We train and calibrate vehicle perception, and need a life-size pedestrian dummy that moves like a walker, with a stand to show it on.
On the test ground it will hang from our cable carrier, whose coupling will be agreed separately; it will never be hit.

1. Ten dummies with stands a year.
2. An adult figure, 1.6 to 2.0 m tall, with a neutral body that wears ordinary clothes: 1.5 kg in all, of which 0.2 kg at each hand.
3. Powered movement, as range and top speed:
   - hips −20 to 50°, 300°/s
   - knees 0 to 90°, 450°/s
   - shoulders −40 to 60°, 250°/s
   - elbows 0 to 100°, 250°/s
   - trunk turning ±30°, 90°/s
   - head turning ±50°, 150°/s
4. On the ground the feet must yield: ankles through at least 25°, toes through 50°. On the stand they must touch nothing.
5. Radar should answer to the clothing, as on a person: no metal frame or bones in the dummy.
6. Dummy at most 25 kg; dummy and stand at most 60 kg.
7. Stand at most 1.2 m across; overall height at most 2.2 m. It must not tip when the face is pushed with 100 N.
8. While being dressed, the dummy must bear 100 N on the face or a hand, and 60 N on an ankle.
9. Our desk supplies 24 V DC, at most 68 W, and CAN through one five-pole M12 A-coded plug. Dry, filtered air at 7 to 10 bar is there too, in an 8 mm hose. Both arrive at the plinth's edge.
10. The stop button opens the power feed (pin 1); the logic feed (pin 2) stays live. All driving force must then vanish.
11. Every powered joint reports its angle.
12. Use at −5 to 40 °C, in the dry.
13. A barrier stands 2 m from the stand's middle. Nothing may swing further out than 1 m.

---

**What a swinging leg asks for**

The hip sets the scale. I allow 2.0 kg for a thigh and 1.3 kg for shin and foot. Held straight at 50°, the leg needs (2.0 × 0.2 + 1.3 × 0.65) × 9.81 × sin 50° = 9.4 N m. Reaching 300°/s within 35° adds about 14 N m. I rate the hip at 15 N m, with 28 N m peak. The knee must hold about 1.3 × 0.25 × 9.81 = 3.2 N m and is rated at 6. An arm held level, with its clothing, needs 4.1 N m at the shoulder and 1.7 at the elbow; I rate these at 5 and 2.5. Trunk and head turn about the vertical and meet only inertia and friction, so 5 and 1 N m will do.

**Power that 68 W cannot carry**

One hip at 15 N m and 300°/s takes 15 × 5.24 = 79 W, more than the whole electrical supply. Geared motors at the joints are out, and would also put metal in every limb. The air line can carry the power. A cylinder on a 35 mm lever would need 430 N, which takes a 32 mm bore at 6 bar, with a rod and usually a metal barrel. An air muscle of 20 mm bore pulls about 950 N at mid-range and 500 N at the end of its stroke, and is rubber and fibre.

A muscle only pulls, so each of the ten axes gets two, on cords round a pulley. The pulley's radius is the gearing:

- Hip: 35 mm, 500 N × 0.035 = 17.5 N m at the end of the stroke.
- Knee: 22 mm, 11 N m. Shoulder: 20 mm, 10 N m. Trunk: 31 mm, 15.5 N m.
- Elbow: 13 mm bore, 245 N × 0.012 = 2.9 N m.
- Head: 10 mm bore, 145 N × 0.013 = 1.9 N m.

The hip's cord moves 46 mm between its stops, inside the 62 mm that a 250 mm muscle can shorten. The cords are 2.5 mm polyethylene strops that break at 5.8 kN, four times the greatest pull of 1450 N.

**Finding room for twenty muscles**

Hip muscles in the thigh would add 0.36 kg to the swinging leg and crowd the knee's pair. They hang beside the spine instead, and their cords run straight down to the hips. The knee's muscles lie in the thigh, the elbow's beside the upper arm's tube, the shoulder's in the torso and the head's along the shoulder beam. The trunk's stand beside the spine, and their cords turn into the horizontal through plastic liners of 40 mm radius.

**Bones without metal**

Load-bearing shells would need no skeleton, but then the muscles could be reached only through hatches that weaken them. I use a skeleton with loose skins. The bones are sawn glass-fibre tube: 40 × 3 for the spine, 30 × 2 for the legs and 20 × 3 for the arms, all of PA6-GF30 but the upper arms. They are bonded into sintered PA12 sockets, each with a cross dowel.

With 60 N on an ankle, the thigh tube sees 60 × (852 − 75) = 47 N m where it leaves the hip's socket, or 40 MPa. With 100 N on a hand, the upper arm tube sees 100 × 535 = 54 N m, or 90 MPa. PA6-GF30 bears about 120, and a margin of 1.3 is too thin for an arm that a dresser leans on, so this tube is pultruded glass fibre and resin, which bears about 240. With the elbow bent, a sideways push twists it by 100 × 367 = 37 N m, or 31 MPa; plain pultrusion bears about 25 to 30 in shear, so it must get cross-wound layers. In bending, that leaves the forearm's tube as the tightest bone, with 100 × 307 = 31 N m, or 51 MPa. The dowel holes concentrate stress further and rely on the bonded sockets to share the load, so the upper arm's drilled ends are to be tested. The 16 mm laminate neck pin takes 100 N on the face at about 50 MPa.

**Hinges and their stops**

Each driven limb hinge is a fork with two dry polymer bushes and a laminate pin, 16 mm at the hips and 12 elsewhere. Two hip muscles at mid-range load the nearer bush with about 1.6 kN, or 9 MPa on 16 × 12 mm.

A valve that sticks open could drive a leg into its stop with an estimated 14 J. The hip's rubber pad, 42 × 20 × 20, takes about 1 J per cm³, so 17 J; the knee's takes 8 J against 7. All driven stops lie 3° beyond the working range. On each driven axis a magnet faces a Hall chip, which gives the angle without contact.

**Feet that hang over a deck**

Ankles (−10 to 20°) and toes (0 to 56°) are passive. Left free, a foot would drop 20°, and even on a straight leg the toe of its shoe would hang 852 + 120 × cos 20° + 204 × sin 20° = 1035 mm below the hip. A rubber block under each ankle holds the foot square and gives way to the ground. The deepest pose is then a knee bent by 20°: 415 + √(527² + 189²) = 975 mm. Ordinary shoes, with soles of 30 mm and toes 15 mm longer, reach 415 + √(557² + 204²) = 1008 mm, and would strike a deck 980 below the hips. The hips therefore stand 1030 over the deck.

**Valves, tubes and the stop button**

Each muscle has a fill valve, a vent valve and a pressure sensor, in two milled acetal blocks of ten stations. Acetal takes the reamed seats that O-rings need. A restrictor under each valve limits joint speed. All 40 coils pulling in take 64 W; with the dump valve and logic that makes 68 W.

When pin 1 opens, the dump valve empties the supply, the fill valves shut and the vent valves open. There are no brakes, so raised limbs fall. Whether you allow that is still to be asked; if not, the joints need brakes. Whoever dresses the dummy stands inside the barrier, though, and a stop button released by mistake would let the air back in. A ball valve at the air inlet therefore shuts off the hose, vents the stand and takes a padlock: locked with the stop pressed, it keeps the limbs slack.

Tubes and leads run in clips printed on the frame, and cross the joints on the axis or in slack bows. One hose and one cable climb the pole.

**A pole, and a plinth wide enough**

A steel tube, 32 × 3, enters the pelvis from below. A 100 N push on the face, 1.85 m up, gives it about 100 MPa at the flange. The tipping moment is 185 N m; 50 kg on a 1030 mm base resists with 253, and about 225 with arms and legs raised. The two boards are MDF, with six aluminium posts between them.

**Making ten a year**

Moulds for dozens of shapes make no sense at ten sets. Skins, forks and hubs are laser-sintered PA12. That asks for openings that let the powder out, reamed bearing seats, and brass inserts for the polymer screws. Skins are 3 mm thick, 2 on the forearms and hands. Beam and muscle anchors are milled from laminate; pads are cut from rubber.

**Assembly and service**

On the bench, bushes are pressed in, and tubes and the cords' anchor pins are bonded. The spine goes into the pelvis, then come its muscles, the lower valve block, the trunk's hub, the shoulder beam, the limbs and the upper valve block. The dummy is lowered on its pole and bolted, and the large skins close last. For service the skins unscrew, and two nuts free a muscle's stud and set its cord's length.

**Verdict on each need**

1. Ten a year: met; no piece needs a mould.
2. Size: met, 1.79 m. Clothing: the ratings leave room for it (0.55 kg at a foot brings the hip to 13.1 N m of 15). Trousers are missed on the stand: pole, hose and cable enter at the crotch, so an ordinary pair won't go on. The pole must enter elsewhere, or you must allow an opened seat seam. The upper arms have no skin, so sleeves hang on their muscles.
3. Ranges: met. Speeds: to be tested; I estimate 320, 480, 320, 380, 100 and 290°/s in the brief's order.
4. Feet: yielding met, 30° and 56°. Held square, they clear the deck by 55 mm, and in ordinary shoes by 22 mm. In shoes a droop of 9° would use that up, so fast swings are to be tested, in shoes too.
5. Radar: no metal frame or bones. Brass inserts, valve coils, magnets, leads and circuit boards remain, the largest two boards 150 × 74 mm, so the echo is to be tested.
6. Mass: met by estimate, 20 kg and 50 kg.
7. Stand: met, 1.03 m across and 1.99 m high; it does not tip.
8. Handling loads: to be tested, above all the upper arm at its socket. Sideways, 100 N on a hand bends the 64 × 8 mm shoulder beam by 100 × 626 = 63 N m, or 92 MPa; laminate bears about 100 to 135, so the beam must be thicker.
9. Supplies: air and plug met. Power: 64 + 1.5 + 2.4 = 67.9 W of 68, the logic's 2.4 being an estimate, so the controllers must stagger the valves.
10. Stop: all force vanishes, but not at once. The restrictors throttle the vents too: a trunk muscle, about 0.1 l behind 0.5 mm, takes some 4 s to fall from 6 to 1 bar. Its vents must be wider; venting time to be tested.
11. Angles: met, a sensor on all ten axes.
12. Temperature: to be tested.
13. Reach: met at the stop, where a straight leg brings the toes 0.9 m from the middle, or 0.92 m in shoes (972 × sin 53° + 204 × cos 53° = 899 mm forward, and 200 mm to the side). A stuck valve that squeezes the hip's pad by almost half adds 13° and makes that 0.99 m, so this is to be tested.

Other weak spots: the gaps in front of knees and hips close to less than a finger's width, so the barrier is essential. The pole's polymer set screw will creep, but it only takes up play. Some skin edges run out thin where an opening cuts them aslant. The rails that hold the shoulders' muscles have little margin against buckling; they must be thicker than 10 mm, and are to be tested. The carrier's coupling is still to be designed.

design.py (build123d, millimetres) builds the pieces and their assembly, and ends with product, the parts list, where each made piece names the folder of its shop programs. Its other words: bodies: what moves as one, the first standing still; joins: how the copies of a body hold; joints: a tree, each at 0 in the pose drawn; flexible: thin and springy; stops: copies that meet at the end of a range; couples: gears, screws, belts and cables; cables: drawn only; order: each copy with the way it comes from, and how far; show: about six seconds of the product at work; bends: pressed aside as the other moves; yearly: how many are made in a year; spec: the ratings, loads, sizes and flows of such a product; drives: what moves each axis; tools: tool points with their payload. Part 1 of 5:

FILE: design.py
"""Articulated pedestrian target on its display stand: ten axes, each worked by two opposed air muscles.

It shows a walker's movements to a vehicle's sensors, to train and calibrate their software, and is not built to be hit.
Pole and plinth carry it on display only; on the test ground it hangs from a cable carrier, which is a machine of its own.

The dummy faces -Y and its left is +X. Torso pieces are drawn about the middle of the hip axis; limb pieces about
their joint, with the pin along X and the limb hanging along -Z. Handed pieces are drawn for the left side.
"""

import math
from bisect import bisect
from collections import defaultdict, namedtuple
from functools import cache
from itertools import accumulate

from build123d import *


# ---- Skeleton
DECK_TOP = 110
HIP_HEIGHT = 1030  # over the deck, which the feet clear in every pose of hip and knee, in shoes too
HIP_X, LEG_SPLAY = 116, 2.5
THIGH, SHIN = 415, 437
SOLE = 90  # under the ankle
TOE_AT = (21, -125, -56)  # the toe hinge, from the ankle
SHOULDER_X, SHOULDER_Z, ARM_SPLAY = 203, 475, 11.5
UPPER_ARM, FOREARM = 232, 267

# ---- Ranges and stance, in degrees from standing straight; flexion is positive
RANGE = {"trunk": (-30, 30), "head": (-50, 50), "shoulder": (-40, 60), "elbow": (0, 100), "hip": (-20, 50), "knee": (0, 90), "ankle": (-10, 20), "toe": (0, 56)}
OVERRUN = 3  # from the end of a driven range to its rubber stop
LEFT, RIGHT = 1, -1
SENSE = {"trunk": -1, "head": -1, "shoulder": 1, "elbow": 1, "hip": 1, "knee": -1, "ankle": -1, "toe": 1}  # 1: flexion swings the link forward
STANCE = {
    LEFT: {"shoulder": 0, "elbow": 10, "hip": 15, "knee": 12, "ankle": 0, "toe": 0},
    RIGHT: {"shoulder": 0, "elbow": 10, "hip": 0, "knee": 37, "ankle": 0, "toe": 0},
}

# ---- Skins: rows of (z, x0, x1, y0, y1, fullness), or (z, half width, y0, y1, fullness) where they are symmetric
WALL, ARM_WALL = 3, 2
SEAM = 0.4  # between the front and rear halves of a shell
HEAD_ROWS = ((520, 46, -46, 46, 2), (578, 46, -46, 46, 2), (590, 47, -56, 47, 2), (599, 49, -80, 49, 2), (616, 55, -92, 53, 2), (650, 71, -98, 65, 2.1), (690, 79, -100, 86, 2.2),
             (730, 82, -99, 96, 2.3), (783, 77, -92, 92, 2.3), (812, 64, -76, 77, 2.2), (832, 46, -55, 56, 2.1), (844, 23, -28, 28, 2), (848, 6, -7, 7, 2))
NECK_RIM = 551  # the neck ends inside the collar, clear of the head's muscles as their cords draw them into line
NOSE_Y = -80
NOSE_ROWS = ((646, 24, -12, 4, 1.5), (664, 34, -23, 6, 1.4), (682, 36, -29, 6, 1.35), (712, 34, -25, 6, 1.35), (756, 26, -14, 4, 1.5))
CHEST_ROWS = ((275, 147, -119, 102, 2.8), (300, 149, -128, 104, 2.8), (335, 152, -134, 107, 2.8), (390, 164, -133, 111, 2.6), (450, 181, -122, 113, 2.6), (490, 199, -108, 107, 2.6), (515, 221, -96, 98, 2.6),
              (530, 230, -86, 90, 2.6), (547, 223, -73, 78, 2.6), (560, 198, -61, 66, 2.6), (566, 152, -56, 60, 2.5), (570, 106, -54, 56, 2.3), (579, 68, -51, 52, 2), (590, 45, -43, 43, 2))
ABDOMEN_ROWS = ((115, 116, -96, 100, 2.4), (135, 134, -106, 105, 2.5), (165, 143, -113, 107, 2.7), (198, 150, -114, 106, 2.8), (216, 152, -109, 105, 2.8), (226, 153, -116, 104, 2.8),
                (236, 153, -121, 104, 2.8), (250, 152, -114, 102, 2.8), (268, 150, -105, 100, 2.9), (310, 145, -101, 97, 3), (348, 143, -100, 97, 3))
PELVIS_ROWS = ((-66, 44, -28, 40, 2.6), (-58, 74, -47, 58, 2.6), (-40, 112, -68, 88, 2.6), (0, 155, -90, 122, 2.8), (30, 168, -101, 130, 2.8), (62, 171, -113, 131, 2.8), (88, 171, -123, 129, 2.8),
               (110, 170, -117, 123, 2.8), (128, 168, -108, 114, 2.8), (146, 165, -97, 102, 2.8), (157, 156, -84, 88, 2.8), (167, 134, -64, 66, 2.8))
THIGH_ROWS = ((-412, -81, 68, -72, 60, 2.5), (-375, -83, 75, -76, 64, 2.6), (-325, -82, 73, -72, 66, 2.6), (-280, -81, 65, -70, 68, 2.5), (-235, -82, 64, -74, 74, 2.4),
              (-150, -85, 86, -88, 86, 2.4), (-70, -80, 97, -88, 86, 2.4), (-40, -76, 95, -85, 82, 2.4), (-5, -70, 86, -78, 76, 2.4))
SHIN_ROWS = ((-305, -42, 46, -42, 43, 2.3), (-275, -39, 43, -40, 43, 2.3), (-241, -39, 42, -41, 47, 2.3), (-205, -44, 46, -45, 55, 2.3), (-167, -54, 55, -51, 67, 2.3),
             (-125, -68, 67, -58, 78, 2.3), (-87, -74, 74, -65, 80, 2.4), (-50, -74, 75, -71, 73, 2.4), (-8, -71, 74, -72, 62, 2.5))
ANKLE_ROWS = ((-5, -43, 44, -43, 43, 2.5), (30, -46, 48, -46, 46, 2.5), (68, -48, 53, -47, 46, 2.5), (100, -45, 50, -44, 44, 2.4), (131, -42, 46, -42, 43, 2.3))
FOREARM_ROWS = ((-266, -31, 35, -30, 30, 2.2), (-245, -30, 32, -29, 29, 2.2), (-215, -29, 28, -28, 28, 2.2), (-179, -33, 26, -31, 31, 2.2), (-145, -42, 33, -37, 36, 2.2),
                (-106, -52, 44, -44, 43, 2.3), (-62, -53, 53, -44, 45, 2.4), (-18, -52, 56, -42, 44, 2.5))
PALM_ROWS = ((-137, 6, 26, -38, 38, 3), (-130, -1, 34, -45, 44, 3), (-115, -6, 37, -46, 45, 3), (-88, -17, 39, -47, 44, 2.8), (-58, -34, 39, -48, 42, 2.5), (-32, -35, 38, -41, 37, 2.3), (0, -31, 35, -30, 30, 2.2))
# The foot's rows run from heel to toe: (ahead of the ankle, x0, x1, z0, z1, fullness, height of the widest line)
FOOT_ROWS = ((-74, -8, 8, -80, -60, 2.2, -70), (-68, -26, 26, -96, -32, 2.6, -70), (-50, -42, 42, -100, 2, 3, -68), (-25, -49, 50, -100, 36, 3.4, -62), (0, -50, 52, -100, 46, 3.5, -60), (30, -47, 55, -100, 36, 3.3, -62),
             (55, -44, 60, -100, 12, 3, -66), (90, -41, 69, -100, -18, 3, -70), (125, -38, 80, -100, -41, 3, -72), (160, -29, 80, -100, -51, 3, -73), (185, -19, 69, -98, -57, 3, -74), (196, -4, 50, -90, -66, 2.6, -77))
FINGER_PATH = ((16, -116), (13, -158), (5, -184), (-14, -198), (-38, -201), (-60, -196))  # (x, z) from the wrist
FINGERS = ((-32, 0.97), (-10.5, 1), (11, 0.97), (32, 0.86))  # (y, share of the path)
THUMB_PATH = ((-8, -20, -38), (-10, -40, -66), (0, -55, -100), (10, -59, -138))

# ---- Edges of the shells: (x, z) seen from the front, (y, z) seen from the side
CHEST_HEM = ((0, 282), (58, 286), (120, 324), (170, 344))
BACK_HEM = 337
ARMHOLE = ((166, 380), (168, 440), (176, 484), (200, 508), (240, 517))
ARMPIT_AT, ARMPIT_RADII = (-2, 464), (62, 50)  # an oval, seen from the side, blunts the armhole's lower edge
COLLAR_D, COLLAR_DIP = 105, 552
WAIST_BOWL, WAIST_GAP = ((70, 121), (100, 126), (121, 139), (135, 156), (146, 176), (175, 240)), 5  # (radius, z): belly and pelvis part on a bowl, so that the trunk can turn
LEG_OPENING = ((33, -80), (32, -40), (52, 22), (94, 55), (149, 65), (200, 61))
SEAT_OPENING = ((33, -80), (34, -36), (52, -6), (85, 12), (128, 29), (154, 46), (168, 62), (200, 63))  # it stays 30 over the thigh at the hip's rear stop, clear of a finger
HIP_CAP_R, HIP_CAP_ARCH = 72, ((-6, 16), (22, 21), (44, 10), (56, -12), (60, -60))
THIGH_TOP = ((-100, -58), (-50, -55), (-12, -48), (20, -34), (50, -24), (110, -6))
THIGH_NOTCHES = ((-14, -52), (38, -33))
KNEE_GAP, KNEE_RAKE = 21, 51  # behind the knee both edges slope away from the pin, and stay a finger's 25 apart at the stop
KNEE_REAR = ((0, KNEE_GAP), (100, KNEE_GAP + 100 * math.tan(math.radians(KNEE_RAKE))))
KNEE_EDGE_ABOVE = ((-100, 31), (-55, 24), (-25, 20), *KNEE_REAR)
KNEE_EDGE_BELOW = ((-100, -27), (-60, -20), *((y, -z) for y, z in KNEE_REAR))
KNEE_CAP_R, KNEE_CAP_RIM, KNEE_CAP_SPAN = 64, (48, 52), (40, 132)  # radius in the middle; (x, radius) at the rim; degrees from straight down
SHIN_GROOVES, GROOVE_W, GROOVE_DEEP = range(-158, -357, -22), 3, 1.2  # the last three lie on the ankle
CHEST_CREASE, THIGH_SEAM, KNEE_CAP_GROOVE = ((-108, 522), (0, 440), (108, 522)), ((-56, -40), (-56, -400)), 12
SHIN_VENTS, SHIN_VENT_D = ((46, -46, -122), (38, -32, -191)), 8
BELT, BELT_PROUD, BELLY_WELL = (150, 88, 96), 2, 16  # the ridge across the pelvis: half width, and both edges
# Belly and loin each hang on two screws in line; a tongue across the seam on each side keeps them from rocking
SEAM_LUG_X, SEAM_LUG_L, SEAM_LUG_H = 140, 22, 12  # the lug inside the wall that the seam parts: its inner face, length and height
TONGUE_W, TONGUE_L, TONGUE_T, TONGUE_LEAD, TONGUE_PLAY = 7, 8, 4, 1, 0.2  # the play is a side
FOREARM_TOP = -38
ANKLE_R, ANKLE_RIM, ANKLE_EAR, ANKLE_VEE = 47, (32, 39), 26, (135, 240)  # the vee: its two stop faces, in degrees from straight down
ANKLE_WAY = 17  # the barrel enters the foot from so far behind upright
# A rubber block in a notch under the barrel bears on a tongue of the foot, and holds the toes up: the foot's weight squeezes it by 0.3, and 9 N m by the ankle's 20 degrees
HEEL_BUFFER, HEEL_BUFFER_AT, HEEL_SQUEEZE = (20, 12, 30), (26, -29), 0.3  # width, height, length; (y, z) of its fixed end
HEEL_NOTCH, HEEL_TONGUE = (13, -24, -19), 10  # half width, front wall, roof; thickness
TOE_KNUCKLE_R, TOE_KNUCKLE_W = 9, 50
FOAM = 4
SOLE_OUTLINE = ((-18, 66), (18, 66), (39, 40), (45, 0), (54, -55), (72, -122), (-30, -122), (-38, -55), (-43, 0), (-38, 40))
TOE_SOLE_OUTLINE = ((-51, -3), (51, -3), (51, -35), (37, -64), (-29, -64), (-43, -35))
STUD_AT, STUD_SEAT, STUD_HEAD, STUD_L = (122, -56), 548, 22, 40  # the black thumb screws on the shoulders

# ---- Stand
BASE_D, DECK_D, BOARD_T = 1030, 1000, 18
POST_D, POST_CIRCLE, POST_COUNT, POST_POCKET, POST_THREAD = 30, 380, 6, 10, 16
POLE_D, POLE_WALL, POLE_TOP, POLE_BOLT_Z = 32, 3, 40, -12  # wall, top and bolt (from the hip axis)
FLANGE_D, FLANGE_T, FLANGE_BORE, FLANGE_CIRCLE, FLANGE_BOLTS, FLANGE_HOLE = 300, 10, POLE_D + 0.4, 125, 4, 10
POLE_WAY = POLE_D + 2
POLE_SOCKET, POLE_BOLT_HOLE, POLE_SET_Z, POLE_SET_L, POLE_INSERT = POLE_D + 0.5, 8.3, 15, 16, (9, 12)  # the bolt clocks the dummy, and a set screw takes up the socket's play
TIE_HEIGHTS, TIE, POLE_LINES = (320, 860), (4.8, 1.3), ((-3.4, 21, 8), (4.2, 21, 6))  # the strap's section; (x, y, diameter) of hose and cable
HOSE_WAY, GROMMET = (0, 24, 18), (0, 33, 22)  # (x, y, diameter) behind the pole, in the pelvis and in the deck
BRACKET_Y, BRACKET_W, BRACKET_FOOT, BRACKET_H, BRACKET_T = 440, 100, 45, 55, 2
BRACKET_PORTS, BRACKET_BOLTS, PORT_Z, PORT_D = (-22, 22), ((-35, -28), (35, -28)), 34, 16.2
SERVICE_AT, SERVICE_BODY, SERVICE_PORT, SERVICE_BOLTS = (BRACKET_PORTS[0], 300), (40, 120), 14, ((32, -35), (32, 35))  # the air service unit, in line with the inlet valve

# ---- Fastenings: the dummy's screws, nuts and pins are polymer; in sintered pieces the screws run in small brass inserts
CLEAR_3, CLEAR_4, CLEAR_5, CLEAR_6, CLEAR_8, CLEAR_10 = 3.4, 4.5, 5.5, 6.6, 9, 10.5
PITCH = {3: 0.5, 4: 0.7, 5: 0.8, 6: 1, 7: 1, 8: 1.25, 10: 1.5}
TAP_DRILL = {3: 2.5, 4: 3.3, 5: 4.2, 6: 5, 7: 6, 8: 6.8}
NUT_FLATS = {6: 10, 8: 13, 10: 16, 16: 19}  # the last is a panel nut
INSERT_L, INSERT_OVER, INSERT_LEAD = {3: 6, 4: 8, 5: 10, 8: 8}, 1, 0.3  # length by thread; the hole's diameter over the thread's, and its start ahead of the insert
# ISO 4762 screws as (size, length); each runs in an insert or a tapped hole, about two diameters deep
BOARD_SCREW, COVER_SCREW, PLATE_SCREW, SHELL_SCREW, BLOCK_SCREW, KNEE_CAP_SCREW, SPINE_SCREW, BEAM_SCREW = (3, 8), (4, 16), (4, 20), (4, 30), (4, 35), (4, 50), (4, 60), (5, 20)
DOWEL_D, DOWEL_HOLE, BEAM_DOWEL_L = 4, 4.1, 16  # ISO 2338
# A dowel through socket and tube clocks each bonded joint: its height from the socket's own joint, and its length
SOCKET_DOWEL = {"hip hub": (-40, 35), "knee fork": (80, 35), "knee hub": (-58, 35), "ankle": (85, 35), "shoulder hub": (-54, 24), "elbow fork": (50, 24), "elbow hub": (-42, 24), "hand": (-18, 24),
                "spine": (100, 50)}
SHELL_POST, WELL, WELL_FLOOR, NUT_WELL = 14, 9, 6, 23  # the last takes a socket of 16
WASHER_T = 1.6
GLUE_GAP, LEAD_IN = 0.2, 0.5  # a side
CSK_D = 18.2  # ISO 10642 M8

# ---- Hinges
BUSH = {12: (14, 9, 20, 1), 16: (18, 12, 24, 1), 40: (44, 30, 52, 2)}  # bore: outside, length, flange, its thickness
END_PLAY, PIN_PLAY = 0.4, 0.05  # end play at each bush
# pin, the fork's inner faces, cheek thickness, radius and half width at the crown, height of the crown, radius of the hub's sleeve, place of the cross screw along the pin
HINGE = {
    "hip": dict(pin=16, faces=(-80, 29), cheek=12, round=24, flare=24, crown=46, sleeve=15, screw=-40),
    "knee": dict(pin=12, faces=(-36, 36), cheek=9, round=18, flare=25, crown=46, sleeve=13, screw=0),
    "shoulder": dict(pin=12, faces=(-94, 18), cheek=9, round=16, flare=24, crown=25, sleeve=16, screw=-20),
    "elbow": dict(pin=12, faces=(-30, 30), cheek=9, round=18, flare=18, crown=25, sleeve=9.5, screw=0),
}
# A stop is a keel under the crown with a rubber pad on each flank. The pads' faces point at the pin, so that the hub's two lugs press them squarely.
# Rubber takes 1 J a cm3 at half its thickness. A hip's pad takes the whole leg, 14 J, with 2.9 kN; a knee's the shin, 7 J, with 2.3 kN;
# a shoulder's and an elbow's take 100 N on the hand, with 1.8 kN.
# Place and length along the pin; the pad's radii and thickness; degrees from the keel's middle to a pad's face; (y, z) where the keel ends in the crown; the lugs' core radius, and their thickness at tip and root
PAD_T, LUG_FILLET, KEEL_GAP = 6, 3, 2
STOP = {
    "hip": dict(x=6, length=42, radii=(30, 50), thick=20, spread=68, haunch=(26, 50), core=21, tip=12, root=38),
    "knee": dict(x=0, length=42, radii=(28, 44), thick=12, spread=40, haunch=(23, 48), core=20, tip=10, root=30),
    "shoulder": dict(x=-52, length=32, radii=(24, 42), thick=PAD_T, spread=90, haunch=(30, 33), core=18, tip=27, root=10),
    "elbow": dict(x=0, length=28, radii=(16, 26), thick=PAD_T, spread=42, haunch=(15, 27), core=13, tip=9, root=22),
}
STOP_RIB, LUG_TIP, TRUNK_LUG_TIP = 14, 6, 8  # the trunk's stop is a plain rib with a pad on each face
SLEEVE_WALL, CROSS_SCREW_SEAT = 7, 12
BUFFER_D, BUFFER_BORE, BUFFER_L = 12, 6, 8  # the head's stop is a rubber sleeve on a pin
MAGNET_D, MAGNET_T, MAGNET_PROUD = 6, 3, 2
SENSOR_SPAN, SENSOR_POST, SENSOR_LIFT = 28, 7.8, 5
LEG_TUBE, ARM_TUBE, LEG_TUBE_WALL, ARM_TUBE_WALL = 30, 20, 2, 3
LEG_SOCKET, LEG_HUB_SOCKET, ARM_SOCKET, ARM_HUB_SOCKET = 38, 42, 27, 30  # a hub's socket carries its stop's whole moment
SHOULDER_NECK = (28, 36, 12)  # along the pin, across it, corner radius
THIGH_TUBE, SHIN_TUBE, UPPER_ARM_TUBE, FOREARM_TUBE = (-24, -361), (-22, -379), (-24, -202), (-26, -297)  # both ends, from the joint above
# A limb's shells clamp round its tube, with a screw each side of both saddles. At the lower saddle they lie on a dowel, which crosses the tube on the neutral axis of the joints' bending
Saddles = namedtuple("Saddles", "heights screw_x dowel")
THIGH_SADDLES, SHIN_SADDLES, FOREARM_SADDLES = Saddles((-114, -277), 55, 35), Saddles((-110, -257), 23, 35), Saddles((-85, -215), 18, 24)
KNEE_CAP_Z = -40
ANKLE_PIN, TOE_PIN, SEAT_PLAY, PASSIVE_PLAY = (10, 92), (6, 84), 0.1, 0.4
ANKLE_SCREW_X, TOE_PLUG, FOOT_FLANK = 39, (8, 8), 62  # a cross screw holds the ankle's pin, and a set screw at each end the toe's; the flank lies outside the foot

# ---- Muscles and tendons
# At 6 bar a bore of 20 pulls 1450 N at full length, 950 N at mid-range and 500 N at the end of its stroke; one of 13 pulls 930, 590 and 245 N; one of 10, 550, 350 and 145 N.
# bore, working length, outside at half pressure, fitting diameter and length, stud, port, the clevis's length and its (diameter, width, pin), whether the port is in the moving fitting
MUSCLE = {
    "Small": dict(bore=10, length=120, skin=21, fitting=22, collar=12, stud=6, port=5, eye=9, clevis=(12, 8, 4), moving_port=True),
    "Elbow": dict(bore=13, length=120, skin=23, fitting=22, collar=12, stud=8, port=5, eye=10, clevis=(14, 10, 4), moving_port=True),
    "Large": dict(bore=20, length=200, skin=30, fitting=28, collar=18, stud=10, port=7, eye=12, clevis=(16, 12, 6), moving_port=False),
    "Hip": dict(bore=20, length=250, skin=30, fitting=28, collar=18, stud=10, port=7, eye=12, clevis=(16, 12, 6), moving_port=False),
}
SEAT_T = {"trunk": 12, "head": 8, "shoulder": 16, "elbow": 8, "hip": 12, "knee": 16}  # what a stud's two nuts clamp
# A thin nut sets the cord's length, and a long one carries the pull: travel that is left to take up, thin nut, long nut, the stud's length. It has 2 or more to let out
STUD_STACK = {6: (4, 3, 12, 30), 8: (4, 4, 10, 28), 10: (6, 5, 16, 47)}
AIR_TUBE = {"trunk": 4, "head": 4, "shoulder": 4, "elbow": 4, "hip": 6, "knee": 4}  # a knee's tubes are thin, to bend over the hip
# Each cord is a polyethylene strop, wound endless, served to an eye at each end and stretched to its length within 0.5; it breaks at 5.8 kN.
# One eye lies on the pin of the muscle's clevis, and the other on an anchor pin through the pulley's flanges. There are no knots.
CORD_D, EYE_ROOM = 2.5, 2
PULLEY = {"trunk": 31, "head": 13, "shoulder": 20, "elbow": 12, "hip": 35, "knee": 22}  # radius to the middle of the cord
RIM = {"trunk": 36, "head": 23, "shoulder": 24, "elbow": 18, "hip": 39, "knee": 26}
ANCHOR = {"trunk": (6, 12, 30), "head": (4, 16, 17), "shoulder": (6, 12, 16.5), "elbow": (4, 12, 13), "hip": (6, 12, 31), "knee": (6, 12, 18)}  # the pin's diameter, the pulley's width, and the radius that the pin lies at
# All anchor pins are bonded. At knee and elbow one pin runs through both pulleys, between the fork's cheeks; each of the others stands on a floor with a hole for a drift
THROUGH_ANCHOR, ANCHOR_FLOOR = {"knee": 70, "elbow": 58}, 1.2  # lengths; the floor's thickness
GROOVE, GROOVE_FLARE, LANE = 4, 0.5, {"trunk": 4, "head": 3}  # twin cords have a groove each, a lane either side of the middle
GUARD_GAP, GUARD_WALL = 0.6, 2.5  # a fixed band round each pulley's rim shuts a slack cord into its groove
GUARD_LEGS = {"hip": 24, "knee": 20, "elbow": 12, "shoulder": 10}  # how far the band runs on along the cords
GUARD_SCREW_ANGLE, GUARD_FLOOR, GUARD_TAB, HIP_GUARD_SCREWS, TRUNK_GUARD_SPAN = 45, 2, 4, ((-86, -16), (-86, 16)), (42, 138)
HIP_PULLEY_X, SHOULDER_PULLEY_X, KNEE_PULLEY_X, ELBOW_PULLEY_X = 47, 118, 28, 22
KNEE_SEAT, ELBOW_SEAT, KNEE_NUT_ROOM = -75, -44, -21  # the face of the seat that the muscles hang from, and the top of the room over it
RACK_Z, ANCHOR_Z, TRUNK_MUSCLE_X, HEAD_SEAT_X = 375, 196, 76, 186
TRUNK_PULLEY_Z, NECK_PULLEY_Z = 410, 536
BOWDEN_R, LINER_D, LINER_BORE, HORN_D = 40, 8, 6, 14  # the radius is the cord's; the bore passes a served eye, 4 wide, on a draw line

# ---- Torso frame
BRIDGE_Y, BRIDGE_TOP, HIP_END_ROOM = 26, 72, 5
PELVIS_LUG = (125, 85, 10)  # x, z, half thickness
SPINE_D, SPINE_WALL, SPINE_Z, SPINE_SOCKET = 40, 3, (50, 481), 52
JOURNAL_D, JOURNAL_FOOT = SPINE_D - 0.1, 392  # the spine's top is turned true for the trunk's bushes
RACK_SCREW_Z, SPINE_CAP_SCREW_Z = 358, 474
TRUNK_STOP_R, TRUNK_PAD, TRUNK_PAD_Z = 39, (16, 10), 394
TRUNK_HUB_Z, TRUNK_HUB_D = (394, 464), 58
BEAM_Z, BEAM_T, BEAM_L, BEAM_W = 510, 8, 336, 64
HUB_SCREWS, FORK_SCREWS = ((42, -19), (42, 19)), ((108, -24), (108, 24), (156, -24), (156, 24))
HUB_DOWEL_X, FORK_DOWEL_X = 42, (104, 160)
SHOULDER_FLANGES = (((-36, 11), (-24, 13)), ((-12, 5), (18, 14)))  # (x, z) from the shoulder: the lower edges of the fork's front and rear flange
SHOULDER_TUNNEL = 21  # the radius that is left free between them
SHOULDER_PULLEY_ROOM = 1.5  # the fork is recessed beside the pulley, so that only the bushes take the hub's thrust
TRUNK_BOARD_DROP, NECK_STOP_R = 18, 20
RAIL_X, RAIL_Y, RAIL_T, RAIL_W, RAIL_Z = 118, 52, 10, 16, (ANCHOR_Z, 470)
ANCHOR_W, ANCHOR_L, ANCHOR_END = 32, 124, 16  # the plate between the feet of two rails, and its width at the ends
BELLY_SCREW_Z, CHEST_SCREW_Z, BACK_SCREW_Z = 229, 370, 487
HIP_CAP_SCREWS, HIP_CAP_FLOOR = ((-13, 30), (13, 30)), 7
NECK_HUB_TOP, NECK_HUB_D, NECK_PIN, NECK_PIN_HEAD, NECK_PIN_FOOT = 575, (25, 28), 16, (20, 5), 497
NECK_SOCKET, NECK_SCREWS, NECK_CROSS_Z = (58, 52, 14), [(x, y) for x in (-24, 24) for y in (-21, 21)], 503
NECK_GUARD_FOOT, NECK_GUARD_TOP = 3, 546
MAST_X, MAST_Y, MAST_TOP, HEAD_SCREWS = 28, 6, 798, ((-28, 640), (28, 640), (0, 790))

# ---- Valve blocks and boards
MANIFOLD = (170, 56, 26)
STATIONS = [14 * (k - 4.5) for k in range(10)]
SENSOR_Y, VENT_Y, FILL_Y = 12, -2, -16
GALLERY_D, GALLERY_Z, CHANNEL_D, CHANNEL_Z = 8.8, 7, 4.2, 18.5  # the channel leaves a land for an O-ring above it and below
CARTRIDGE_D, CARTRIDGE_FLOOR, VALVE_PORT = 7, 13, 3
# A restrictor lies in the port under each fill and vent valve, so that the sensor still reads the muscle. Its bore lets the joint reach its rated speed, and no more than its stop takes:
# with a valve left open for the whole stroke, a hip arrives with 13.5 J, a knee with 6.7, a shoulder and the trunk with 0.8, an elbow with 0.5. One pulse of 10 ms raises a head muscle by 0.05 bar
RESTRICTOR = {"head": 0.3, "trunk": 0.5, "elbow": 0.5, "shoulder": 0.8, "knee": 1.2, "hip": 1.6}
RESTRICTOR_D, RESTRICTOR_L, RESTRICTOR_HEAD = VALVE_PORT + 0.04, 3, (4.5, 0.6)  # pressed into the reamed port; the valve's nose keeps the head in its counterbore
G18, G18_PITCH, G18_DEEP, OUTLET, PORT_DEEP = 9.73, 0.907, 10, 7, 7  # the supply ports are ISO 228 G1/8, the outlets M7
COIL_D, COIL_TOP, LEG_D, LEG_PITCH = 10, 44, 0.5, 2.54
CARTRIDGE_FLANGE = (12, 2, 5)  # diameter, thickness, and a flat so far from the axis. The flat lies along the wall of a groove, which takes it one way round only
FLANGE_GROOVE = (75, -CARTRIDGE_FLANGE[2] - PIN_PLAY, CARTRIDGE_FLANGE[0] / 2 + 0.2, 4)  # half length, both walls from the middle of the row, corner radius
RETAINER_T, DRIVER_Z = 10, 45
RETAINER_SCREWS = [(x, y) for y in (-8.5, 5.5) for x in range(-56, 57, 28)]
DRIVER_SCREWS = [(x, y) for x in (-56, 0, 56) for y in (-24, 22)]
MANIFOLD_SCREWS = [(x, y) for x in (-80, 80) for y in (-2, 18)]
LOWER_BLOCK, UPPER_BLOCK = (57, 63), (40, 452)  # (y, z) of the middle of the manifold's back
PCB_T, PCB_CORNER, PCB_HOLE, LEG_HOLE = 1.6, 2, 3.2, 1.0
DRIVER_X, DRIVER_Y = 75, (-46, 28)
DRIVER_SUPPLY_IN, DRIVER_SUPPLY_OUT, DRIVER_LINK, DRIVER_ANGLES = 64, -43, -20, (9, 18, 27, 36, 45)  # sockets along the edges
ANGLE_BOARD_X, ANGLE_BOARD_Y = 18, (-8, 24)
SOCKET_HIGH = 2.2  # from a board to the middle of a plug
CONTROLLER, CONTROLLER_HOLES, CONTROLLER_Z, CONTROLLER_BOSS = (66, 46), (2 * MAST_X, 36), 705, 10

# ---- Snap clips for tubes and leads, sintered on the frame's pieces
HOSE_D, POWER_D, LINK_D, LEAD_D = 8, 6, 5, 2.5
CLIP_WALL, CLIP_L, CLIP_MOUTH = 1.5, 6, 0.75  # the mouth as a share of the line's diameter
PELVIS_TUBE_CLIPS, PELVIS_LEAD_CLIPS = ((98, -50, 69), (98, 48, 69)), ((148, 30, 34), (154, 30, 34))
SLEEVE_CLIP, THIGH_LEAD_CLIP = (-41, 20, 30), (46, 0, -64)  # the first as place along the hip's pin, radius, and degrees either side of upright
FORK_CLIP_RISE = 14  # over the crown's underside
SHOULDER_CLIP_X, SHOULDER_CLIP_Y, SHOULDER_CLIP_Z = 190, (31, 39, 46), 500
NECK_CLIP_X, NECK_CLIP_Y, MAST_CLIP_Y, MAST_CLIP_Z = 9, 35, 17, 658
COMB_OUT, COMB_BACK, COMB_BY = 12, 54, (-4, 3)  # beyond the driver board's edge; height and places of the two lines that pass behind it
# Lines that cross waist or neck leave their sockets on an arc, and their clips lean inward, away from the loin's turning edge: the sockets; radius and degrees
COMB_CROSSING, COMB_ARC, COMB_LEAN = (DRIVER_SUPPLY_OUT, DRIVER_LINK, DRIVER_ANGLES[0]), 24, 55


# ======== Modelling aids


def faired(rows, count=240):
    """Rows at fine steps, on curves that pass through the given ones without overshooting them."""
    steps = [math.hypot(b[0] - a[0], max(abs(v - u) for u, v in zip(a[1:5], b[1:5]))) for a, b in zip(rows, rows[1:])]
    rates = [[(v - u) / h for u, v in zip(a, b)] for a, b, h in zip(rows, rows[1:], steps)]
    slopes = [rates[0], *([2 * p * q / (p + q) if p * q > 0 else 0 for p, q in zip(a, b)] for a, b in zip(rates, rates[1:])), rates[-1]]
    run, fine = [0, *accumulate(steps)], []
    for i in range(count + 1):
        s = run[-1] * i / count
        k = min(bisect(run, s), len(steps)) - 1
        h, t = steps[k], (s - run[k]) / steps[k]
        fine.append([(1 + 2 * t) * (1 - t) ** 2 * a + t * (1 - t) ** 2 * h * p + t * t * (3 - 2 * t) * b + t * t * (t - 1) * h * q
                     for a, b, p, q in zip(rows[k], rows[k + 1], slopes[k], slopes[k + 1])])
    return fine


def hollowed(fine, wall, shut):
    """The rows of the room inside a wall. It stops short of an end that is shut, and runs out past an open one."""
    room = []
    for row in fine:
        if shut[0] and row[0] < fine[0][0] + wall or shut[1] and row[0] > fine[-1][0] - wall:
            continue
        near = [(other, math.sqrt(wall**2 - (other[0] - row[0]) ** 2)) for other in fine if abs(other[0] - row[0]) < wall]
        room.append([row[0], *(way * max(way * other[k] + thick for other, thick in near) for k, way in ((1, 1), (2, -1), (3, 1), (4, -1))), *row[5:]])
    for end, way in ((0, -1), (-1, 1)):
        room[end][0] += 0 if shut[end] else way
    return room


def evenly(points, count, gap):
    """So many points at even steps along a run of points."""
    run = [0, *accumulate(gap(a, b) for a, b in zip(points, points[1:]))]
    for i in range(count):
        s = run[-1] * i / (count - 1)
        k = min(bisect(run, s), len(points) - 1) - 1
        yield [u + (v - u) * (s - run[k]) / (run[k + 1] - run[k]) for u, v in zip(points[k], points[k + 1])]


def section(z, x0, x1, y0, y1, fullness, mid, knots=6):
    """A closed outline at height z that is widest at y = mid: an ellipse at fullness 2."""
    points = []
    for quarter in range(4):
        turns = [(quarter + k / 60) * math.pi / 2 for k in range(61)]
        arc = [((x0 + x1) / 2 + (x1 - x0) / 2 * math.copysign(abs(math.cos(t)) ** (2 / fullness), math.cos(t)),
                mid + ((y1 if quarter < 2 else y0) - mid) * abs(math.sin(t)) ** (2 / fullness), z) for t in turns]
        points += list(evenly(arc, knots + 1, math.dist))[:-1]
    points = points[knots + 2:] + points[:knots + 2]
    return Wire([Edge.make_spline([Vector(*p) for p in points], periodic=True, parameters=list(range(len(points) + 1)))])


@cache
def skin(rows, wall=0, shut=(False, False), sections=24):
    """The smooth solid through a table of rows, or with wall, the room inside it."""
    rows = [(r[0], -r[1], *r[1:]) if len(r) == 5 else r for r in rows]
    fine = faired([(*r, 0)[:7] for r in rows])
    fine = hollowed(fine, wall, shut) if wall else fine
    stations = evenly(fine, sections, lambda a, b: math.hypot(b[0] - a[0], max(abs(v - u) for u, v in zip(a[1:5], b[1:5]))))
    return Solid.make_loft([section(*row) for row in stations])


HERE, CUT = Location(), Mode.SUBTRACT
UPRIGHT = Rot(0, -90, 0)  # stands a hinge on end: its pin is Z, and its "straight down" is +X
FAR = 300
X, Y, Z = Vector(1, 0, 0), Vector(0, 1, 0), Vector(0, 0, 1)


def point(frame, spot=(0, 0, 0)):
    return (frame * Pos(*spot)).position


def heading(frame, way):
    return (point(frame, way) - point(frame)).normalized()


def facing(spot, way, across=None):
    return Plane(spot, x_dir=across, z_dir=way).location


def rod(start, end, d, mode=Mode.ADD, at=HERE):
    """A round bar, or a plain hole, from point to point."""
    along = Vector(end) - Vector(start)
    add(at * Solid.make_cylinder(d / 2, along.length, Plane(start, z_dir=along)), mode=mode)


def block(xs, ys, zs, r=0, mode=Mode.ADD, at=HERE):
    """A box between limits, its upright edges rounded to r."""
    low, high = (Vector(*(pick(v) for v in (xs, ys, zs))) for pick in (min, max))
    box = Solid.make_box(*(high - low), Plane(low))
    add(at * (box.fillet(r, box.edges().filter_by(Axis.Z)) if r else box), mode=mode)


def both(size):
    return -size, size


def outline(points, curve=()):
    """A flat face: a smooth curve, if there is one, closed by straight lines through the points."""
    if not curve:
        return Face(Wire.make_polygon([Vector(*p) for p in points]))
    corners = [Vector(*p) for p in (curve[-1], *points, curve[0])]
    return Face(Wire([Edge.make_spline([Vector(*p) for p in curve]), *(Edge.make_line(a, b) for a, b in zip(corners, corners[1:]))]))


def prism(face, plane, start, end, mode=Mode.ADD, at=HERE):
    """A flat face drawn on a plane, and extruded between two distances from it."""
    plane = Plane(at * plane.offset(start).location)
    extrude(plane * face, end - start, dir=plane.z_dir, mode=mode)


def spun(face, start=(0, 0, 0), way=(0, 0, 1), mode=Mode.ADD, at=HERE):
    """A face of (radius, distance along the axis), revolved."""
    place = at * Plane(start, z_dir=way).location
    revolve(place * (Plane.XZ * face), Axis(place), mode=mode)


def bore(start, end, d, through=False, at=HERE):
    """A hole with a lead-in at its mouth, or at both."""
    along = Vector(end) - Vector(start)
    r, deep = d / 2, along.length
    floor = [(r, deep - LEAD_IN), (r + LEAD_IN, deep)] if through else [(r, deep)]
    spun(outline([(0, 0), (r + LEAD_IN, 0), (r, LEAD_IN), *floor, (0, deep)]), start, along, CUT, at)


def polar(radius, angle):
    """(y, z) about a hinge's pin, at an angle from straight down toward the front."""
    return -radius * math.sin(math.radians(angle)), -radius * math.cos(math.radians(angle))


def sector(start, end, xs, mode=Mode.ADD, at=HERE):
    """All that lies between two such angles."""
    prism(outline([(0, 0), *(polar(FAR, start + (end - start) * k / 4) for k in range(5))]), Plane.YZ, *xs, mode, at)


def disc(xs, radius, mode=Mode.ADD, at=HERE):
    rod((xs[0], 0, 0), (xs[1], 0, 0), 2 * radius, mode, at)


def barrel(radius, rim, grow=0, mode=Mode.ADD):
    """A crowned drum about the pin."""
    x, r = rim[0] + grow, rim[1] + grow
    spun(outline([(0, x), (0, -x)], [(r, -x), (radius + grow, 0), (r, x)]), way=(1, 0, 0), mode=mode)


def trim(edge, level, sides=(LEFT,), smooth=True):
    """Cuts away all between an edge, as the front sees it, and a level."""
    for side in sides:
        line = [(side * x, z) for x, z in edge]
        ends = [(line[-1][0], level), (line[0][0], level)]
        prism(outline(ends, line) if smooth else outline(line + ends), Plane.XZ, *both(FAR), CUT)


def grooves(lines, below):
    """Shallow grooves in the front of a shell, along lines of (x, z), down to a surface under its skin."""
    with BuildSketch(mode=Mode.PRIVATE) as strips:
        for a, b in (pair for line in lines for pair in zip(line, line[1:])):
            with Locations((Vector(a) + Vector(b)) / 2):
                SlotCenterToCenter(math.dist(a, b), GROOVE_W, rotation=math.degrees(math.atan2(b[1] - a[1], b[0] - a[0])))
    with BuildPart(mode=Mode.PRIVATE) as cut:
        prism(strips.sketch, Plane.XZ, 8, FAR)
        add(below, mode=CUT)
    add(cut.part, mode=CUT)


def across(heights):
    return [((-100, z), (100, z)) for z in heights]


def keep_half(front):
    block(both(FAR), (-SEAM / 2, FAR) if front else (SEAM / 2, -FAR), both(3 * FAR), mode=CUT)


def mirrored(part):
    with BuildPart() as twin:
        add(part)
        mirror(about=Plane.YZ, mode=Mode.REPLACE)
    return twin.part


THORAX_LIE, THIGH_LIE = Rot(0, 0, 40), Rot(45, 0, 0)


def aslant(part, lie):
    """A shell that is longer than the printer's room is drawn as it lies across the diagonal."""
    with BuildPart() as piece:
        add(lie * part)
    return piece.part


def screw_well(seat, way, well=WELL):
    """A counterbore from outside down to a screw's seat, and the hole on through its floor."""
    seat, way = Vector(seat), Vector(way)
    rod(seat, seat + way * (FAR / 2), well, CUT)
    rod(seat, seat - way * (WELL_FLOOR + 3), CLEAR_4, CUT)


# A screw on its seat, whose Z points out of the head, and how far under the head its thread begins to hold
Fixing = namedtuple("Fixing", "seat screw grip")
# A heat-set insert at its mouth, whose Z points out of the hole; its thread; and how far its screw reaches past the mouth
Insert = namedtuple("Insert", "mouth size reach")


def moved(at, fixings):
    return [fixing._replace(seat=at * fixing.seat) for fixing in fixings]


def handed(place, side):
    """A place on the left, or its mirror image on the right."""
    flip = lambda v: Vector(side * v.X, v.Y, v.Z)
    return facing(flip(point(place)), flip(heading(place, Z)), flip(heading(place, X)))


def drill_point(d, angle=118):
    return d / 2 / math.tan(math.radians(angle / 2))


def tap_depths(fixing):
    """The tap goes two pitches past the screw's tip, and the drill two more."""
    size, length = fixing.screw
    return [length - fixing.grip + k * PITCH[size] for k in (2, 4)]


def tapped_holes(fixings):
    for fixing in fixings:
        size, (threaded, drilled) = fixing.screw[0], tap_depths(fixing)
        core = TAP_DRILL[size]
        profile = [(0, 0), (size / 2, 0), (size / 2, threaded), (core / 2, threaded), (core / 2, drilled), (0, drilled + drill_point(core))]
        spun(outline(profile), (0, 0, -fixing.grip), -Z, CUT, fixing.seat)


def inserts_for(fixings):
    return [Insert(seat * Pos(0, 0, -grip), size, length - grip) for seat, (size, length), grip in fixings]


def insert_holes(inserts):
    """Printed to size, and 1 deeper than insert and screw."""
    for mouth, size, reach in inserts:
        rod((0, 0, INSERT_LEAD), (0, 0, -max(INSERT_L[size], reach) - 1), size + INSERT_OVER, CUT, mouth)


def dowel_way(socket):
    """A socket's dowel goes in from behind: both ends of its hole."""
    z, length = SOCKET_DOWEL[socket]
    behind = {"ankle": 50, "hand": 38}.get(socket, length / 2 + 4)
    return (0, behind, z), (0, -length / 2 - 4, z)


def dowel_hole(socket, at=HERE):
    rod(*dowel_way(socket), DOWEL_HOLE, CUT, at)  # reamed


def clip(place, d, stalk):
    """A snap clip: its line runs along Z, and its mouth faces X."""
    with BuildSketch(mode=Mode.PRIVATE) as jaws:
        Circle(d / 2 + CLIP_WALL)
        Rectangle(stalk, d + 2 * CLIP_WALL, align=(Align.MAX, Align.CENTER))
        Circle(d / 2, mode=CUT)
        Rectangle(d + CLIP_WALL, CLIP_MOUTH * d, align=(Align.MIN, Align.CENTER), mode=CUT)
    prism(jaws.sketch, Plane.XY, *both(CLIP_L / 2), at=place)


# ======== What the hinges share


def swing(joint, overrun=OVERRUN):
    """The angles between which a link swings, forward positive."""
    low, high = sorted(SENSE[joint] * v for v in RANGE[joint])
    return low - overrun, high + overrun


def hub_faces(joint):
    h = HINGE[joint]
    inset = BUSH[h["pin"]][3] + END_PLAY
    return h["faces"][0] + inset, h["faces"][1] - inset


def outer_faces(joint):
    h = HINGE[joint]
    return h["faces"][0] - h["cheek"], h["faces"][1] + h["cheek"]


def stop_angle(joint):
    """Hip and shoulder hubs serve both sides, so their stops lean to the middle of the range."""
    return {"trunk": -90, "head": 90, "knee": 180, "elbow": 180}.get(joint, 180 + sum(swing(joint)) / 2)


def stop_faces(joint):
    """For the forward and the backward end of the swing: the angle of the pad's face, and the way round in which the lug comes at it."""
    return [(stop_angle(joint) - way * STOP[joint]["spread"], way) for way in (1, -1)]


def stop_span(joint, side=LEFT):
    return sorted(side * (STOP[joint]["x"] + x) for x in both(STOP[joint]["length"] / 2))


def beside(radius, angle, offset):
    """(y, z) so far from a radius, on the side of the larger angles."""
    return tuple(u + v for u, v in zip(polar(radius, angle), polar(offset, angle + 90)))


def sensor_place(joint, side=LEFT):
    """On the cheek that carries the angle board, looking out along the pin; Y is the way that the lead leaves."""
    end = 0 if joint == "shoulder" else 1
    out, lead = X * (side * (2 * end - 1)), Z if joint in ("knee", "elbow") else Y
    return facing((side * outer_faces(joint)[end], 0, 0), out, lead.cross(out))


def cross_screw_place(joint):
    way = -1 if joint == "knee" else 1
    return Plane((HINGE[joint]["screw"], way * CROSS_SCREW_SEAT, 0), z_dir=(0, way, 0)).location


def tangent_angle():
    """Where a trunk cord meets its pulley."""
    return math.degrees(math.acos(PULLEY["trunk"] / TRUNK_MUSCLE_X))


def cords(joint):
    """A joint's two cords: place along the pin, the angle at which each meets the pulley, the way it wraps, and the angle of its anchor pin."""
    return {
        "hip": [(HIP_PULLEY_X - HIP_X, 90, -1, 0), (HIP_PULLEY_X - HIP_X, -90, 1, 0)],
        "shoulder": [(SHOULDER_PULLEY_X - SHOULDER_X, 90, 1, 180), (SHOULDER_PULLEY_X - SHOULDER_X, -90, -1, -180)],
        "knee": [(-KNEE_PULLEY_X, 90, -1, 45), (KNEE_PULLEY_X, -90, 1, 45)],
        "elbow": [(-ELBOW_PULLEY_X, 90, -1, -50), (ELBOW_PULLEY_X, -90, 1, -50)],
        "trunk": [(-LANE["trunk"], tangent_angle(), 1, 123), (LANE["trunk"], 180 - tangent_angle(), -1, 57)],
        "head": [(-LANE["head"], -90, -1, -270), (LANE["head"], -90, 1, 90)],
    }[joint]


def anchors(joint):
    """The middle of each anchor pin; Z points to the face that it goes in from. At hip, shoulder and head, both cords share one pin."""
    spots = sorted({(0 if joint == "head" else x, anchor % 360) for x, *_, anchor in cords(joint)})
    return [facing((x, *polar(ANCHOR[joint][2], angle)), X * math.copysign(1, x)) for x, angle in spots]


def pulleys(joint, at=HERE):
    """Grooved drums. Round its anchor pin, the floor of each groove dips into a rounded pocket for the cord's eye."""
    (d, length, radius), rim, half = ANCHOR[joint], RIM[joint], GROOVE / 2
    for anchor in anchors(joint):
        disc([anchor.position.X + x for x in both(length / 2)], rim, at=at)
    for x, angle in sorted({(x, anchor % 360) for x, *_, anchor in cords(joint)}):
        with BuildSketch(mode=Mode.PRIVATE) as core:
            Circle(PULLEY[joint] - CORD_D / 2 - 0.1)
            with Locations(polar(radius, angle)):
                Circle(d / 2 + EYE_ROOM, mode=CUT)
            corners = [corner for corner in core.vertices() if abs(math.dist((corner.X, corner.Y), polar(radius, angle)) - d / 2 - EYE_ROOM) < 0.01 and corner.center().length > PULLEY[joint] - CORD_D / 2 - 0.2]
            if corners:
                fillet(corners, CORD_D)
        with BuildSketch(mode=Mode.PRIVATE) as groove:
            Circle(rim + 1)
            add(core.sketch, mode=CUT)
        prism(groove.sketch, Plane.YZ, x - half, x + half, CUT, at)
        spun(outline([(rim - 2, -half), (rim, -half - GROOVE_FLARE), (rim, half + GROOVE_FLARE), (rim - 2, half)]), (x, 0, 0), X, CUT, at)


def through_anchor(joint):
    """The middle of the one pin of a knee or an elbow."""
    return facing((0, *polar(ANCHOR[joint][2], cords(joint)[0][3])), X)


def anchor_holes(joint, at=HERE):
    d, width, _ = ANCHOR[joint]
    if joint in THROUGH_ANCHOR:
        face = cords(joint)[1][0] + width / 2
        bore((0, 0, face), (0, 0, -face), d + SEAT_PLAY, through=True, at=at * through_anchor(joint))  # reamed
        return
    for anchor in anchors(joint):
        rod((0, 0, -width / 2), (0, 0, -width / 2 - ANCHOR_FLOOR), d + 3, at=at * anchor)
        bore((0, 0, width / 2), (0, 0, -width / 2), d + SEAT_PLAY, at=at * anchor)  # reamed
        rod((0, 0, 0), (0, 0, -width / 2 - ANCHOR_FLOOR), d / 2, CUT, at * anchor)


def horseshoe(inner, outer, legs):
    """A band under the pin, whose ends run on upward."""
    with BuildSketch(mode=Mode.PRIVATE) as band:
        with Locations((0, FAR / 2)):
            SlotCenterToCenter(FAR, 2 * outer, rotation=90)
            SlotCenterToCenter(FAR, 2 * inner, rotation=90, mode=CUT)
        with Locations((0, legs)):
            Rectangle(FAR, 2 * FAR, align=(Align.CENTER, Align.MIN), mode=CUT)
    return band.sketch


def guard_radii(joint):
    return RIM[joint] + GUARD_GAP, RIM[joint] + GUARD_GAP + GUARD_WALL


def swivel_lugs(joint, xs, radii, root, face, tip, at):
    """For trunk and head: two lugs, each of which meets the rubber between two radii, just past its end of the range."""
    inner, outer = radii
    rim = [(u, -math.sqrt(outer**2 - u**2)) for u in (face, face + tip)]
    for end, side in zip(swing(joint), (-1, 1)):
        lug = outline([(side * u, v) for u, v in ((0, 0), (face, -inner), *rim, (root, 0), (root / 3, root / 2))])
        prism(lug, Plane.YZ, *xs, at=at * Rot(end - stop_angle(joint), 0, 0))

def stop_lugs(joint):
    """Two wedges on a round core, with a fillet at the root of each face."""
    s, roots = STOP[joint], []
    reach = s["radii"][1] + 0.5
    with BuildSketch(mode=Mode.PRIVATE) as lugs:
        Circle(s["core"])
        for (face, way), end in zip(stop_faces(joint), swing(joint)[::-1]):
            angle = face - end
            corners = (0, 0), polar(reach, angle), beside(math.sqrt(reach**2 - s["tip"] ** 2), angle, -way * s["tip"]), beside(0, angle, -way * s["root"])
            Polygon(*corners[::way], align=None)
            roots.append(polar(s["core"], angle))
        fillet([lugs.vertices().sort_by_distance(root)[0] for root in roots], LUG_FILLET)
    prism(lugs.sketch, Plane.YZ, *stop_span(joint))


def hub_body(joint):
    disc(hub_faces(joint), HINGE[joint]["sleeve"])
    pulleys(joint)
    stop_lugs(joint)


def cross_screw_way(place, well=WELL, deep=20):
    rod((0, 0, 0), (0, 0, deep), well, CUT, place)
    rod((0, 0, 0), (0, 0, -CROSS_SCREW_SEAT - 10), CLEAR_4, CUT, place)


def hub_holes(joint):
    x0, x1 = hub_faces(joint)
    bore((x0, 0, 0), (x1, 0, 0), HINGE[joint]["pin"], through=True)
    cross_screw_way(cross_screw_place(joint), deep=30)
    anchor_holes(joint)


ANGLE_BOARD_HOLES = [(x, 0) for x in both(SENSOR_SPAN / 2)]


def sensor_fixings(face):
    return [Fixing(face * Pos(x, y, SENSOR_LIFT + PCB_T), BOARD_SCREW, PCB_T) for x, y in ANGLE_BOARD_HOLES]


def sensor_posts(face, foot=1):
    for x, y in ANGLE_BOARD_HOLES:
        rod((x, y, -foot), (x, y, SENSOR_LIFT), SENSOR_POST, at=face)


def guard_fixing(joint):
    """The screw that holds a guard's saddle on the rim of a cheek; its insert lies just under that rim."""
    h = HINGE[joint]
    seat = facing((h["faces"][1] + h["cheek"] / 2, *polar(h["round"] + GUARD_FLOOR, GUARD_SCREW_ANGLE)), (0, *polar(1, GUARD_SCREW_ANGLE)))
    return Fixing(seat, BOARD_SCREW, GUARD_FLOOR + 0.2)


def fork_fixings(joint):
    guards = [fixing for side in (LEFT, RIGHT) for fixing in moved(turned_to(side), [guard_fixing(joint)])] if joint in ("knee", "elbow") else []
    return sensor_fixings(sensor_place(joint)) + guards


def stop_keel(joint, at, side=LEFT):
    s = STOP[joint]
    (inner, outer), (y, z) = s["radii"], s["haunch"]
    front, rear = ([*(beside(r, face, way * s["thick"]) for r in (inner - 1, outer + 1)), (-way * y, z)] for face, way in stop_faces(joint))
    with BuildSketch(mode=Mode.PRIVATE) as keel:
        Polygon(*rear, *front[::-1], align=None)
        Circle(s["core"] + KEEL_GAP, mode=CUT)
    prism(keel.sketch, Plane.YZ, *stop_span(joint, side), at=at)


def fork_body(joint, top, at=HERE):
    """Two cheeks that hang from a crown, with the keel of the stop and the posts for the angle board."""
    h = HINGE[joint]
    for xs in zip(outer_faces(joint), h["faces"]):
        disc(xs, h["round"], at=at)
        edge = [(h["round"], 0), (h["flare"], h["crown"] - 2), (h["flare"], top)]
        prism(outline(edge + [(-y, z) for y, z in edge[::-1]]), Plane.YZ, *xs, at=at)
    stop_keel(joint, at)
    sensor_posts(at * sensor_place(joint), h["cheek"] - 1)


def fork_holes(joint, at=HERE):
    h = HINGE[joint]
    for outside, inside in zip(outer_faces(joint), h["faces"]):
        bore((inside, 0, 0), (outside, 0, 0), BUSH[h["pin"]][0], through=True, at=at)  # H7 for the bush


def socket_bore(mouth, floor, tube, at=HERE):
    bore((0, 0, mouth), (0, 0, floor), tube + 2 * GLUE_GAP, at=at)


def muscle_seat(joint, z, middle, ear, hole, at):
    """The plate that a limb's two muscles hang from, one ahead of the tube and one behind. It narrows from the middle to a round ear for each."""
    span, lie = math.hypot(cords(joint)[1][0], PULLEY[joint]), math.degrees(math.atan2(PULLEY[joint], cords(joint)[1][0]))
    taper = math.asin((middle - ear) / 2 / span)
    flank = [(along + d / 2 * math.sin(taper), d / 2 * math.cos(taper)) for along, d in ((0, middle), (span, ear))]
    edge = [(-x, y) for x, y in flank[::-1]] + flank if taper else [(-span, ear / 2), (span, ear / 2)]
    with BuildSketch(mode=Mode.PRIVATE) as plate:
        Polygon(*[(x, -y) for x, y in edge], *edge[::-1], align=None)
        Circle(middle / 2)
        with Locations((span, 0), (-span, 0)):
            Circle(ear / 2)
    prism(plate.sketch, Plane.XY, z, z + SEAT_T[joint], at=at * Rot(0, 0, lie))
    for x in both(span):
        rod((x, 0, z), (x, 0, z + SEAT_T[joint]), hole, CUT, at * Rot(0, 0, lie))


def splayed(angle, side=LEFT):
    return Rot(0, -side * angle, 0)


def turned_to(side):
    """A piece that serves both sides is turned round for the right."""
    return HERE if side == LEFT else Rot(0, 0, 180)


def pin_length(joint):
    return outer_faces(joint)[1] - outer_faces(joint)[0] + MAGNET_PROUD


def pin_cross_hole(joint):
    """From the magnet's end of the pin."""
    return abs(sensor_place(joint).position.X - HINGE[joint]["screw"]) + MAGNET_PROUD


# ======== Stand

POST_PLACES = [place.position for place in PolarLocations(POST_CIRCLE, POST_COUNT)]
FLANGE_PLACES = [place.position for place in PolarLocations(FLANGE_CIRCLE, FLANGE_BOLTS, 45)]
BRACKET_PLACES = [Vector(x, BRACKET_Y + y) for x, y in BRACKET_BOLTS]
SERVICE_PLACE = Pos(*SERVICE_AT, BOARD_T)
SERVICE_PLACES = [Vector(SERVICE_AT) + Vector(bolt) for bolt in SERVICE_BOLTS]
BASE_BOLTS = FLANGE_PLACES + BRACKET_PLACES + SERVICE_PLACES
POST_L = DECK_TOP - 2 * BOARD_T + POST_POCKET
POLE_FOOT = BOARD_T + 2  # the pole stands 2 up in its flange
POLE_L = DECK_TOP + HIP_HEIGHT + POLE_TOP - POLE_FOOT


def make_base():
    """Drawn upside down, as it lies on the router."""
    with BuildPart() as base:
        rod((0, 0, -BOARD_T), (0, 0, 0), BASE_D)
        with Locations(*((-spot.X, spot.Y) for spot in POST_PLACES + BASE_BOLTS)):
            CounterSinkHole(CLEAR_8 / 2, CSK_D / 2, BOARD_T, 90)
    return base.part


def make_deck():
    """Drawn upside down too. The posts are bonded into its underside."""
    with BuildPart() as deck:
        rod((0, 0, -BOARD_T), (0, 0, 0), DECK_D)
        with Locations(*POST_PLACES):
            Hole(POST_D / 2 + GLUE_GAP, POST_POCKET)
        Hole(POLE_WAY / 2, BOARD_T)
        with Locations(GROMMET[:2]):
            Hole(GROMMET[2] / 2, BOARD_T)
    return deck.part


@cache
def make_deck_post():
    with BuildPart() as post:
        rod((0, 0, 0), (0, 0, POST_L), POST_D)
        rod((0, 0, 0), (0, 0, POST_THREAD), 8, CUT)
        rod((0, 0, 0), (0, 0, POST_THREAD + 3), 6.8, CUT)
    return post.part


def make_pole():
    with BuildPart() as pole:
        with BuildSketch():
            Circle(POLE_D / 2)
            Circle(POLE_D / 2 - POLE_WALL, mode=CUT)
        extrude(amount=POLE_L)
        z = POLE_L - POLE_TOP + POLE_BOLT_Z
        rod((0, -POLE_D, z), (0, POLE_D, z), POLE_BOLT_HOLE, CUT)
    return pole.part


def make_pole_flange():
    with BuildPart() as flange:
        with BuildSketch():
            Circle(FLANGE_D / 2)
            Circle(FLANGE_BORE / 2, mode=CUT)
            with Locations(*FLANGE_PLACES):
                Circle(FLANGE_HOLE / 2, mode=CUT)
        extrude(amount=FLANGE_T)
    return flange.part


def make_connector_bracket():
    t = BRACKET_T
    with BuildPart() as bracket:
        with BuildSketch(Plane.YZ) as angle:
            Polygon((-BRACKET_FOOT, 0), (0, 0), (0, BRACKET_H), (-t, BRACKET_H), (-t, t), (-BRACKET_FOOT, t), align=None)
            fillet(angle.vertices().sort_by_distance((0, 0))[0], 2 * t)
            fillet(angle.vertices().sort_by_distance((-t, t))[0], t)
        extrude(amount=BRACKET_W / 2, both=True)
        for x, y in BRACKET_BOLTS:
            rod((x, y, 0), (x, y, t), CLEAR_8, CUT)
        for x in BRACKET_PORTS:
            rod((x, -t, PORT_Z), (x, 0, PORT_Z), PORT_D, CUT)
    return bracket.part


# ======== Pelvis and spine


def block_place(y, z):
    """A valve block stands on edge, its outlets up and its board to the rear."""
    return Plane((0, y, z), x_dir=(-1, 0, 0), z_dir=(0, 1, 0)).location


def manifold_pads(at, deep):
    for side in (LEFT, RIGHT):
        block((side * 74, side * 86), (-8, 24), (-deep, 0), at=at)


def manifold_fixings(at):
    return [Fixing(at * Pos(x, y, MANIFOLD[2]), BLOCK_SCREW, MANIFOLD[2]) for x, y in MANIFOLD_SCREWS]


def hip_place(side):
    return Pos(side * HIP_X, 0, 0) * turned_to(side)


def pelvis_clips(side):
    """For the knee's front and rear tubes, and for the leads of knee and hip."""
    return [[facing((side * x, y, z), Z, Y * math.copysign(1, y)) for x, y, z in spots] for spots in (PELVIS_TUBE_CLIPS, PELVIS_LEAD_CLIPS)]


POLE_SET_FACE = -POLE_SOCKET / 2 - POLE_SET_L
HIP_CAP_FIXINGS = [Fixing(facing((outer_faces("hip")[1] + HIP_CAP_FLOOR, y, z), X), COVER_SCREW, HIP_CAP_FLOOR) for y, z in HIP_CAP_SCREWS]
HIP_GUARD_FIXINGS = [Fixing(facing((x, y, -BRIDGE_Y - GUARD_TAB), -Z), COVER_SCREW, GUARD_TAB) for x, y in HIP_GUARD_SCREWS]
PELVIS_FRAME_FIXINGS = manifold_fixings(block_place(*LOWER_BLOCK)) + [fixing for side in (LEFT, RIGHT) for fixing in moved(hip_place(side), fork_fixings("hip") + HIP_CAP_FIXINGS + HIP_GUARD_FIXINGS)]
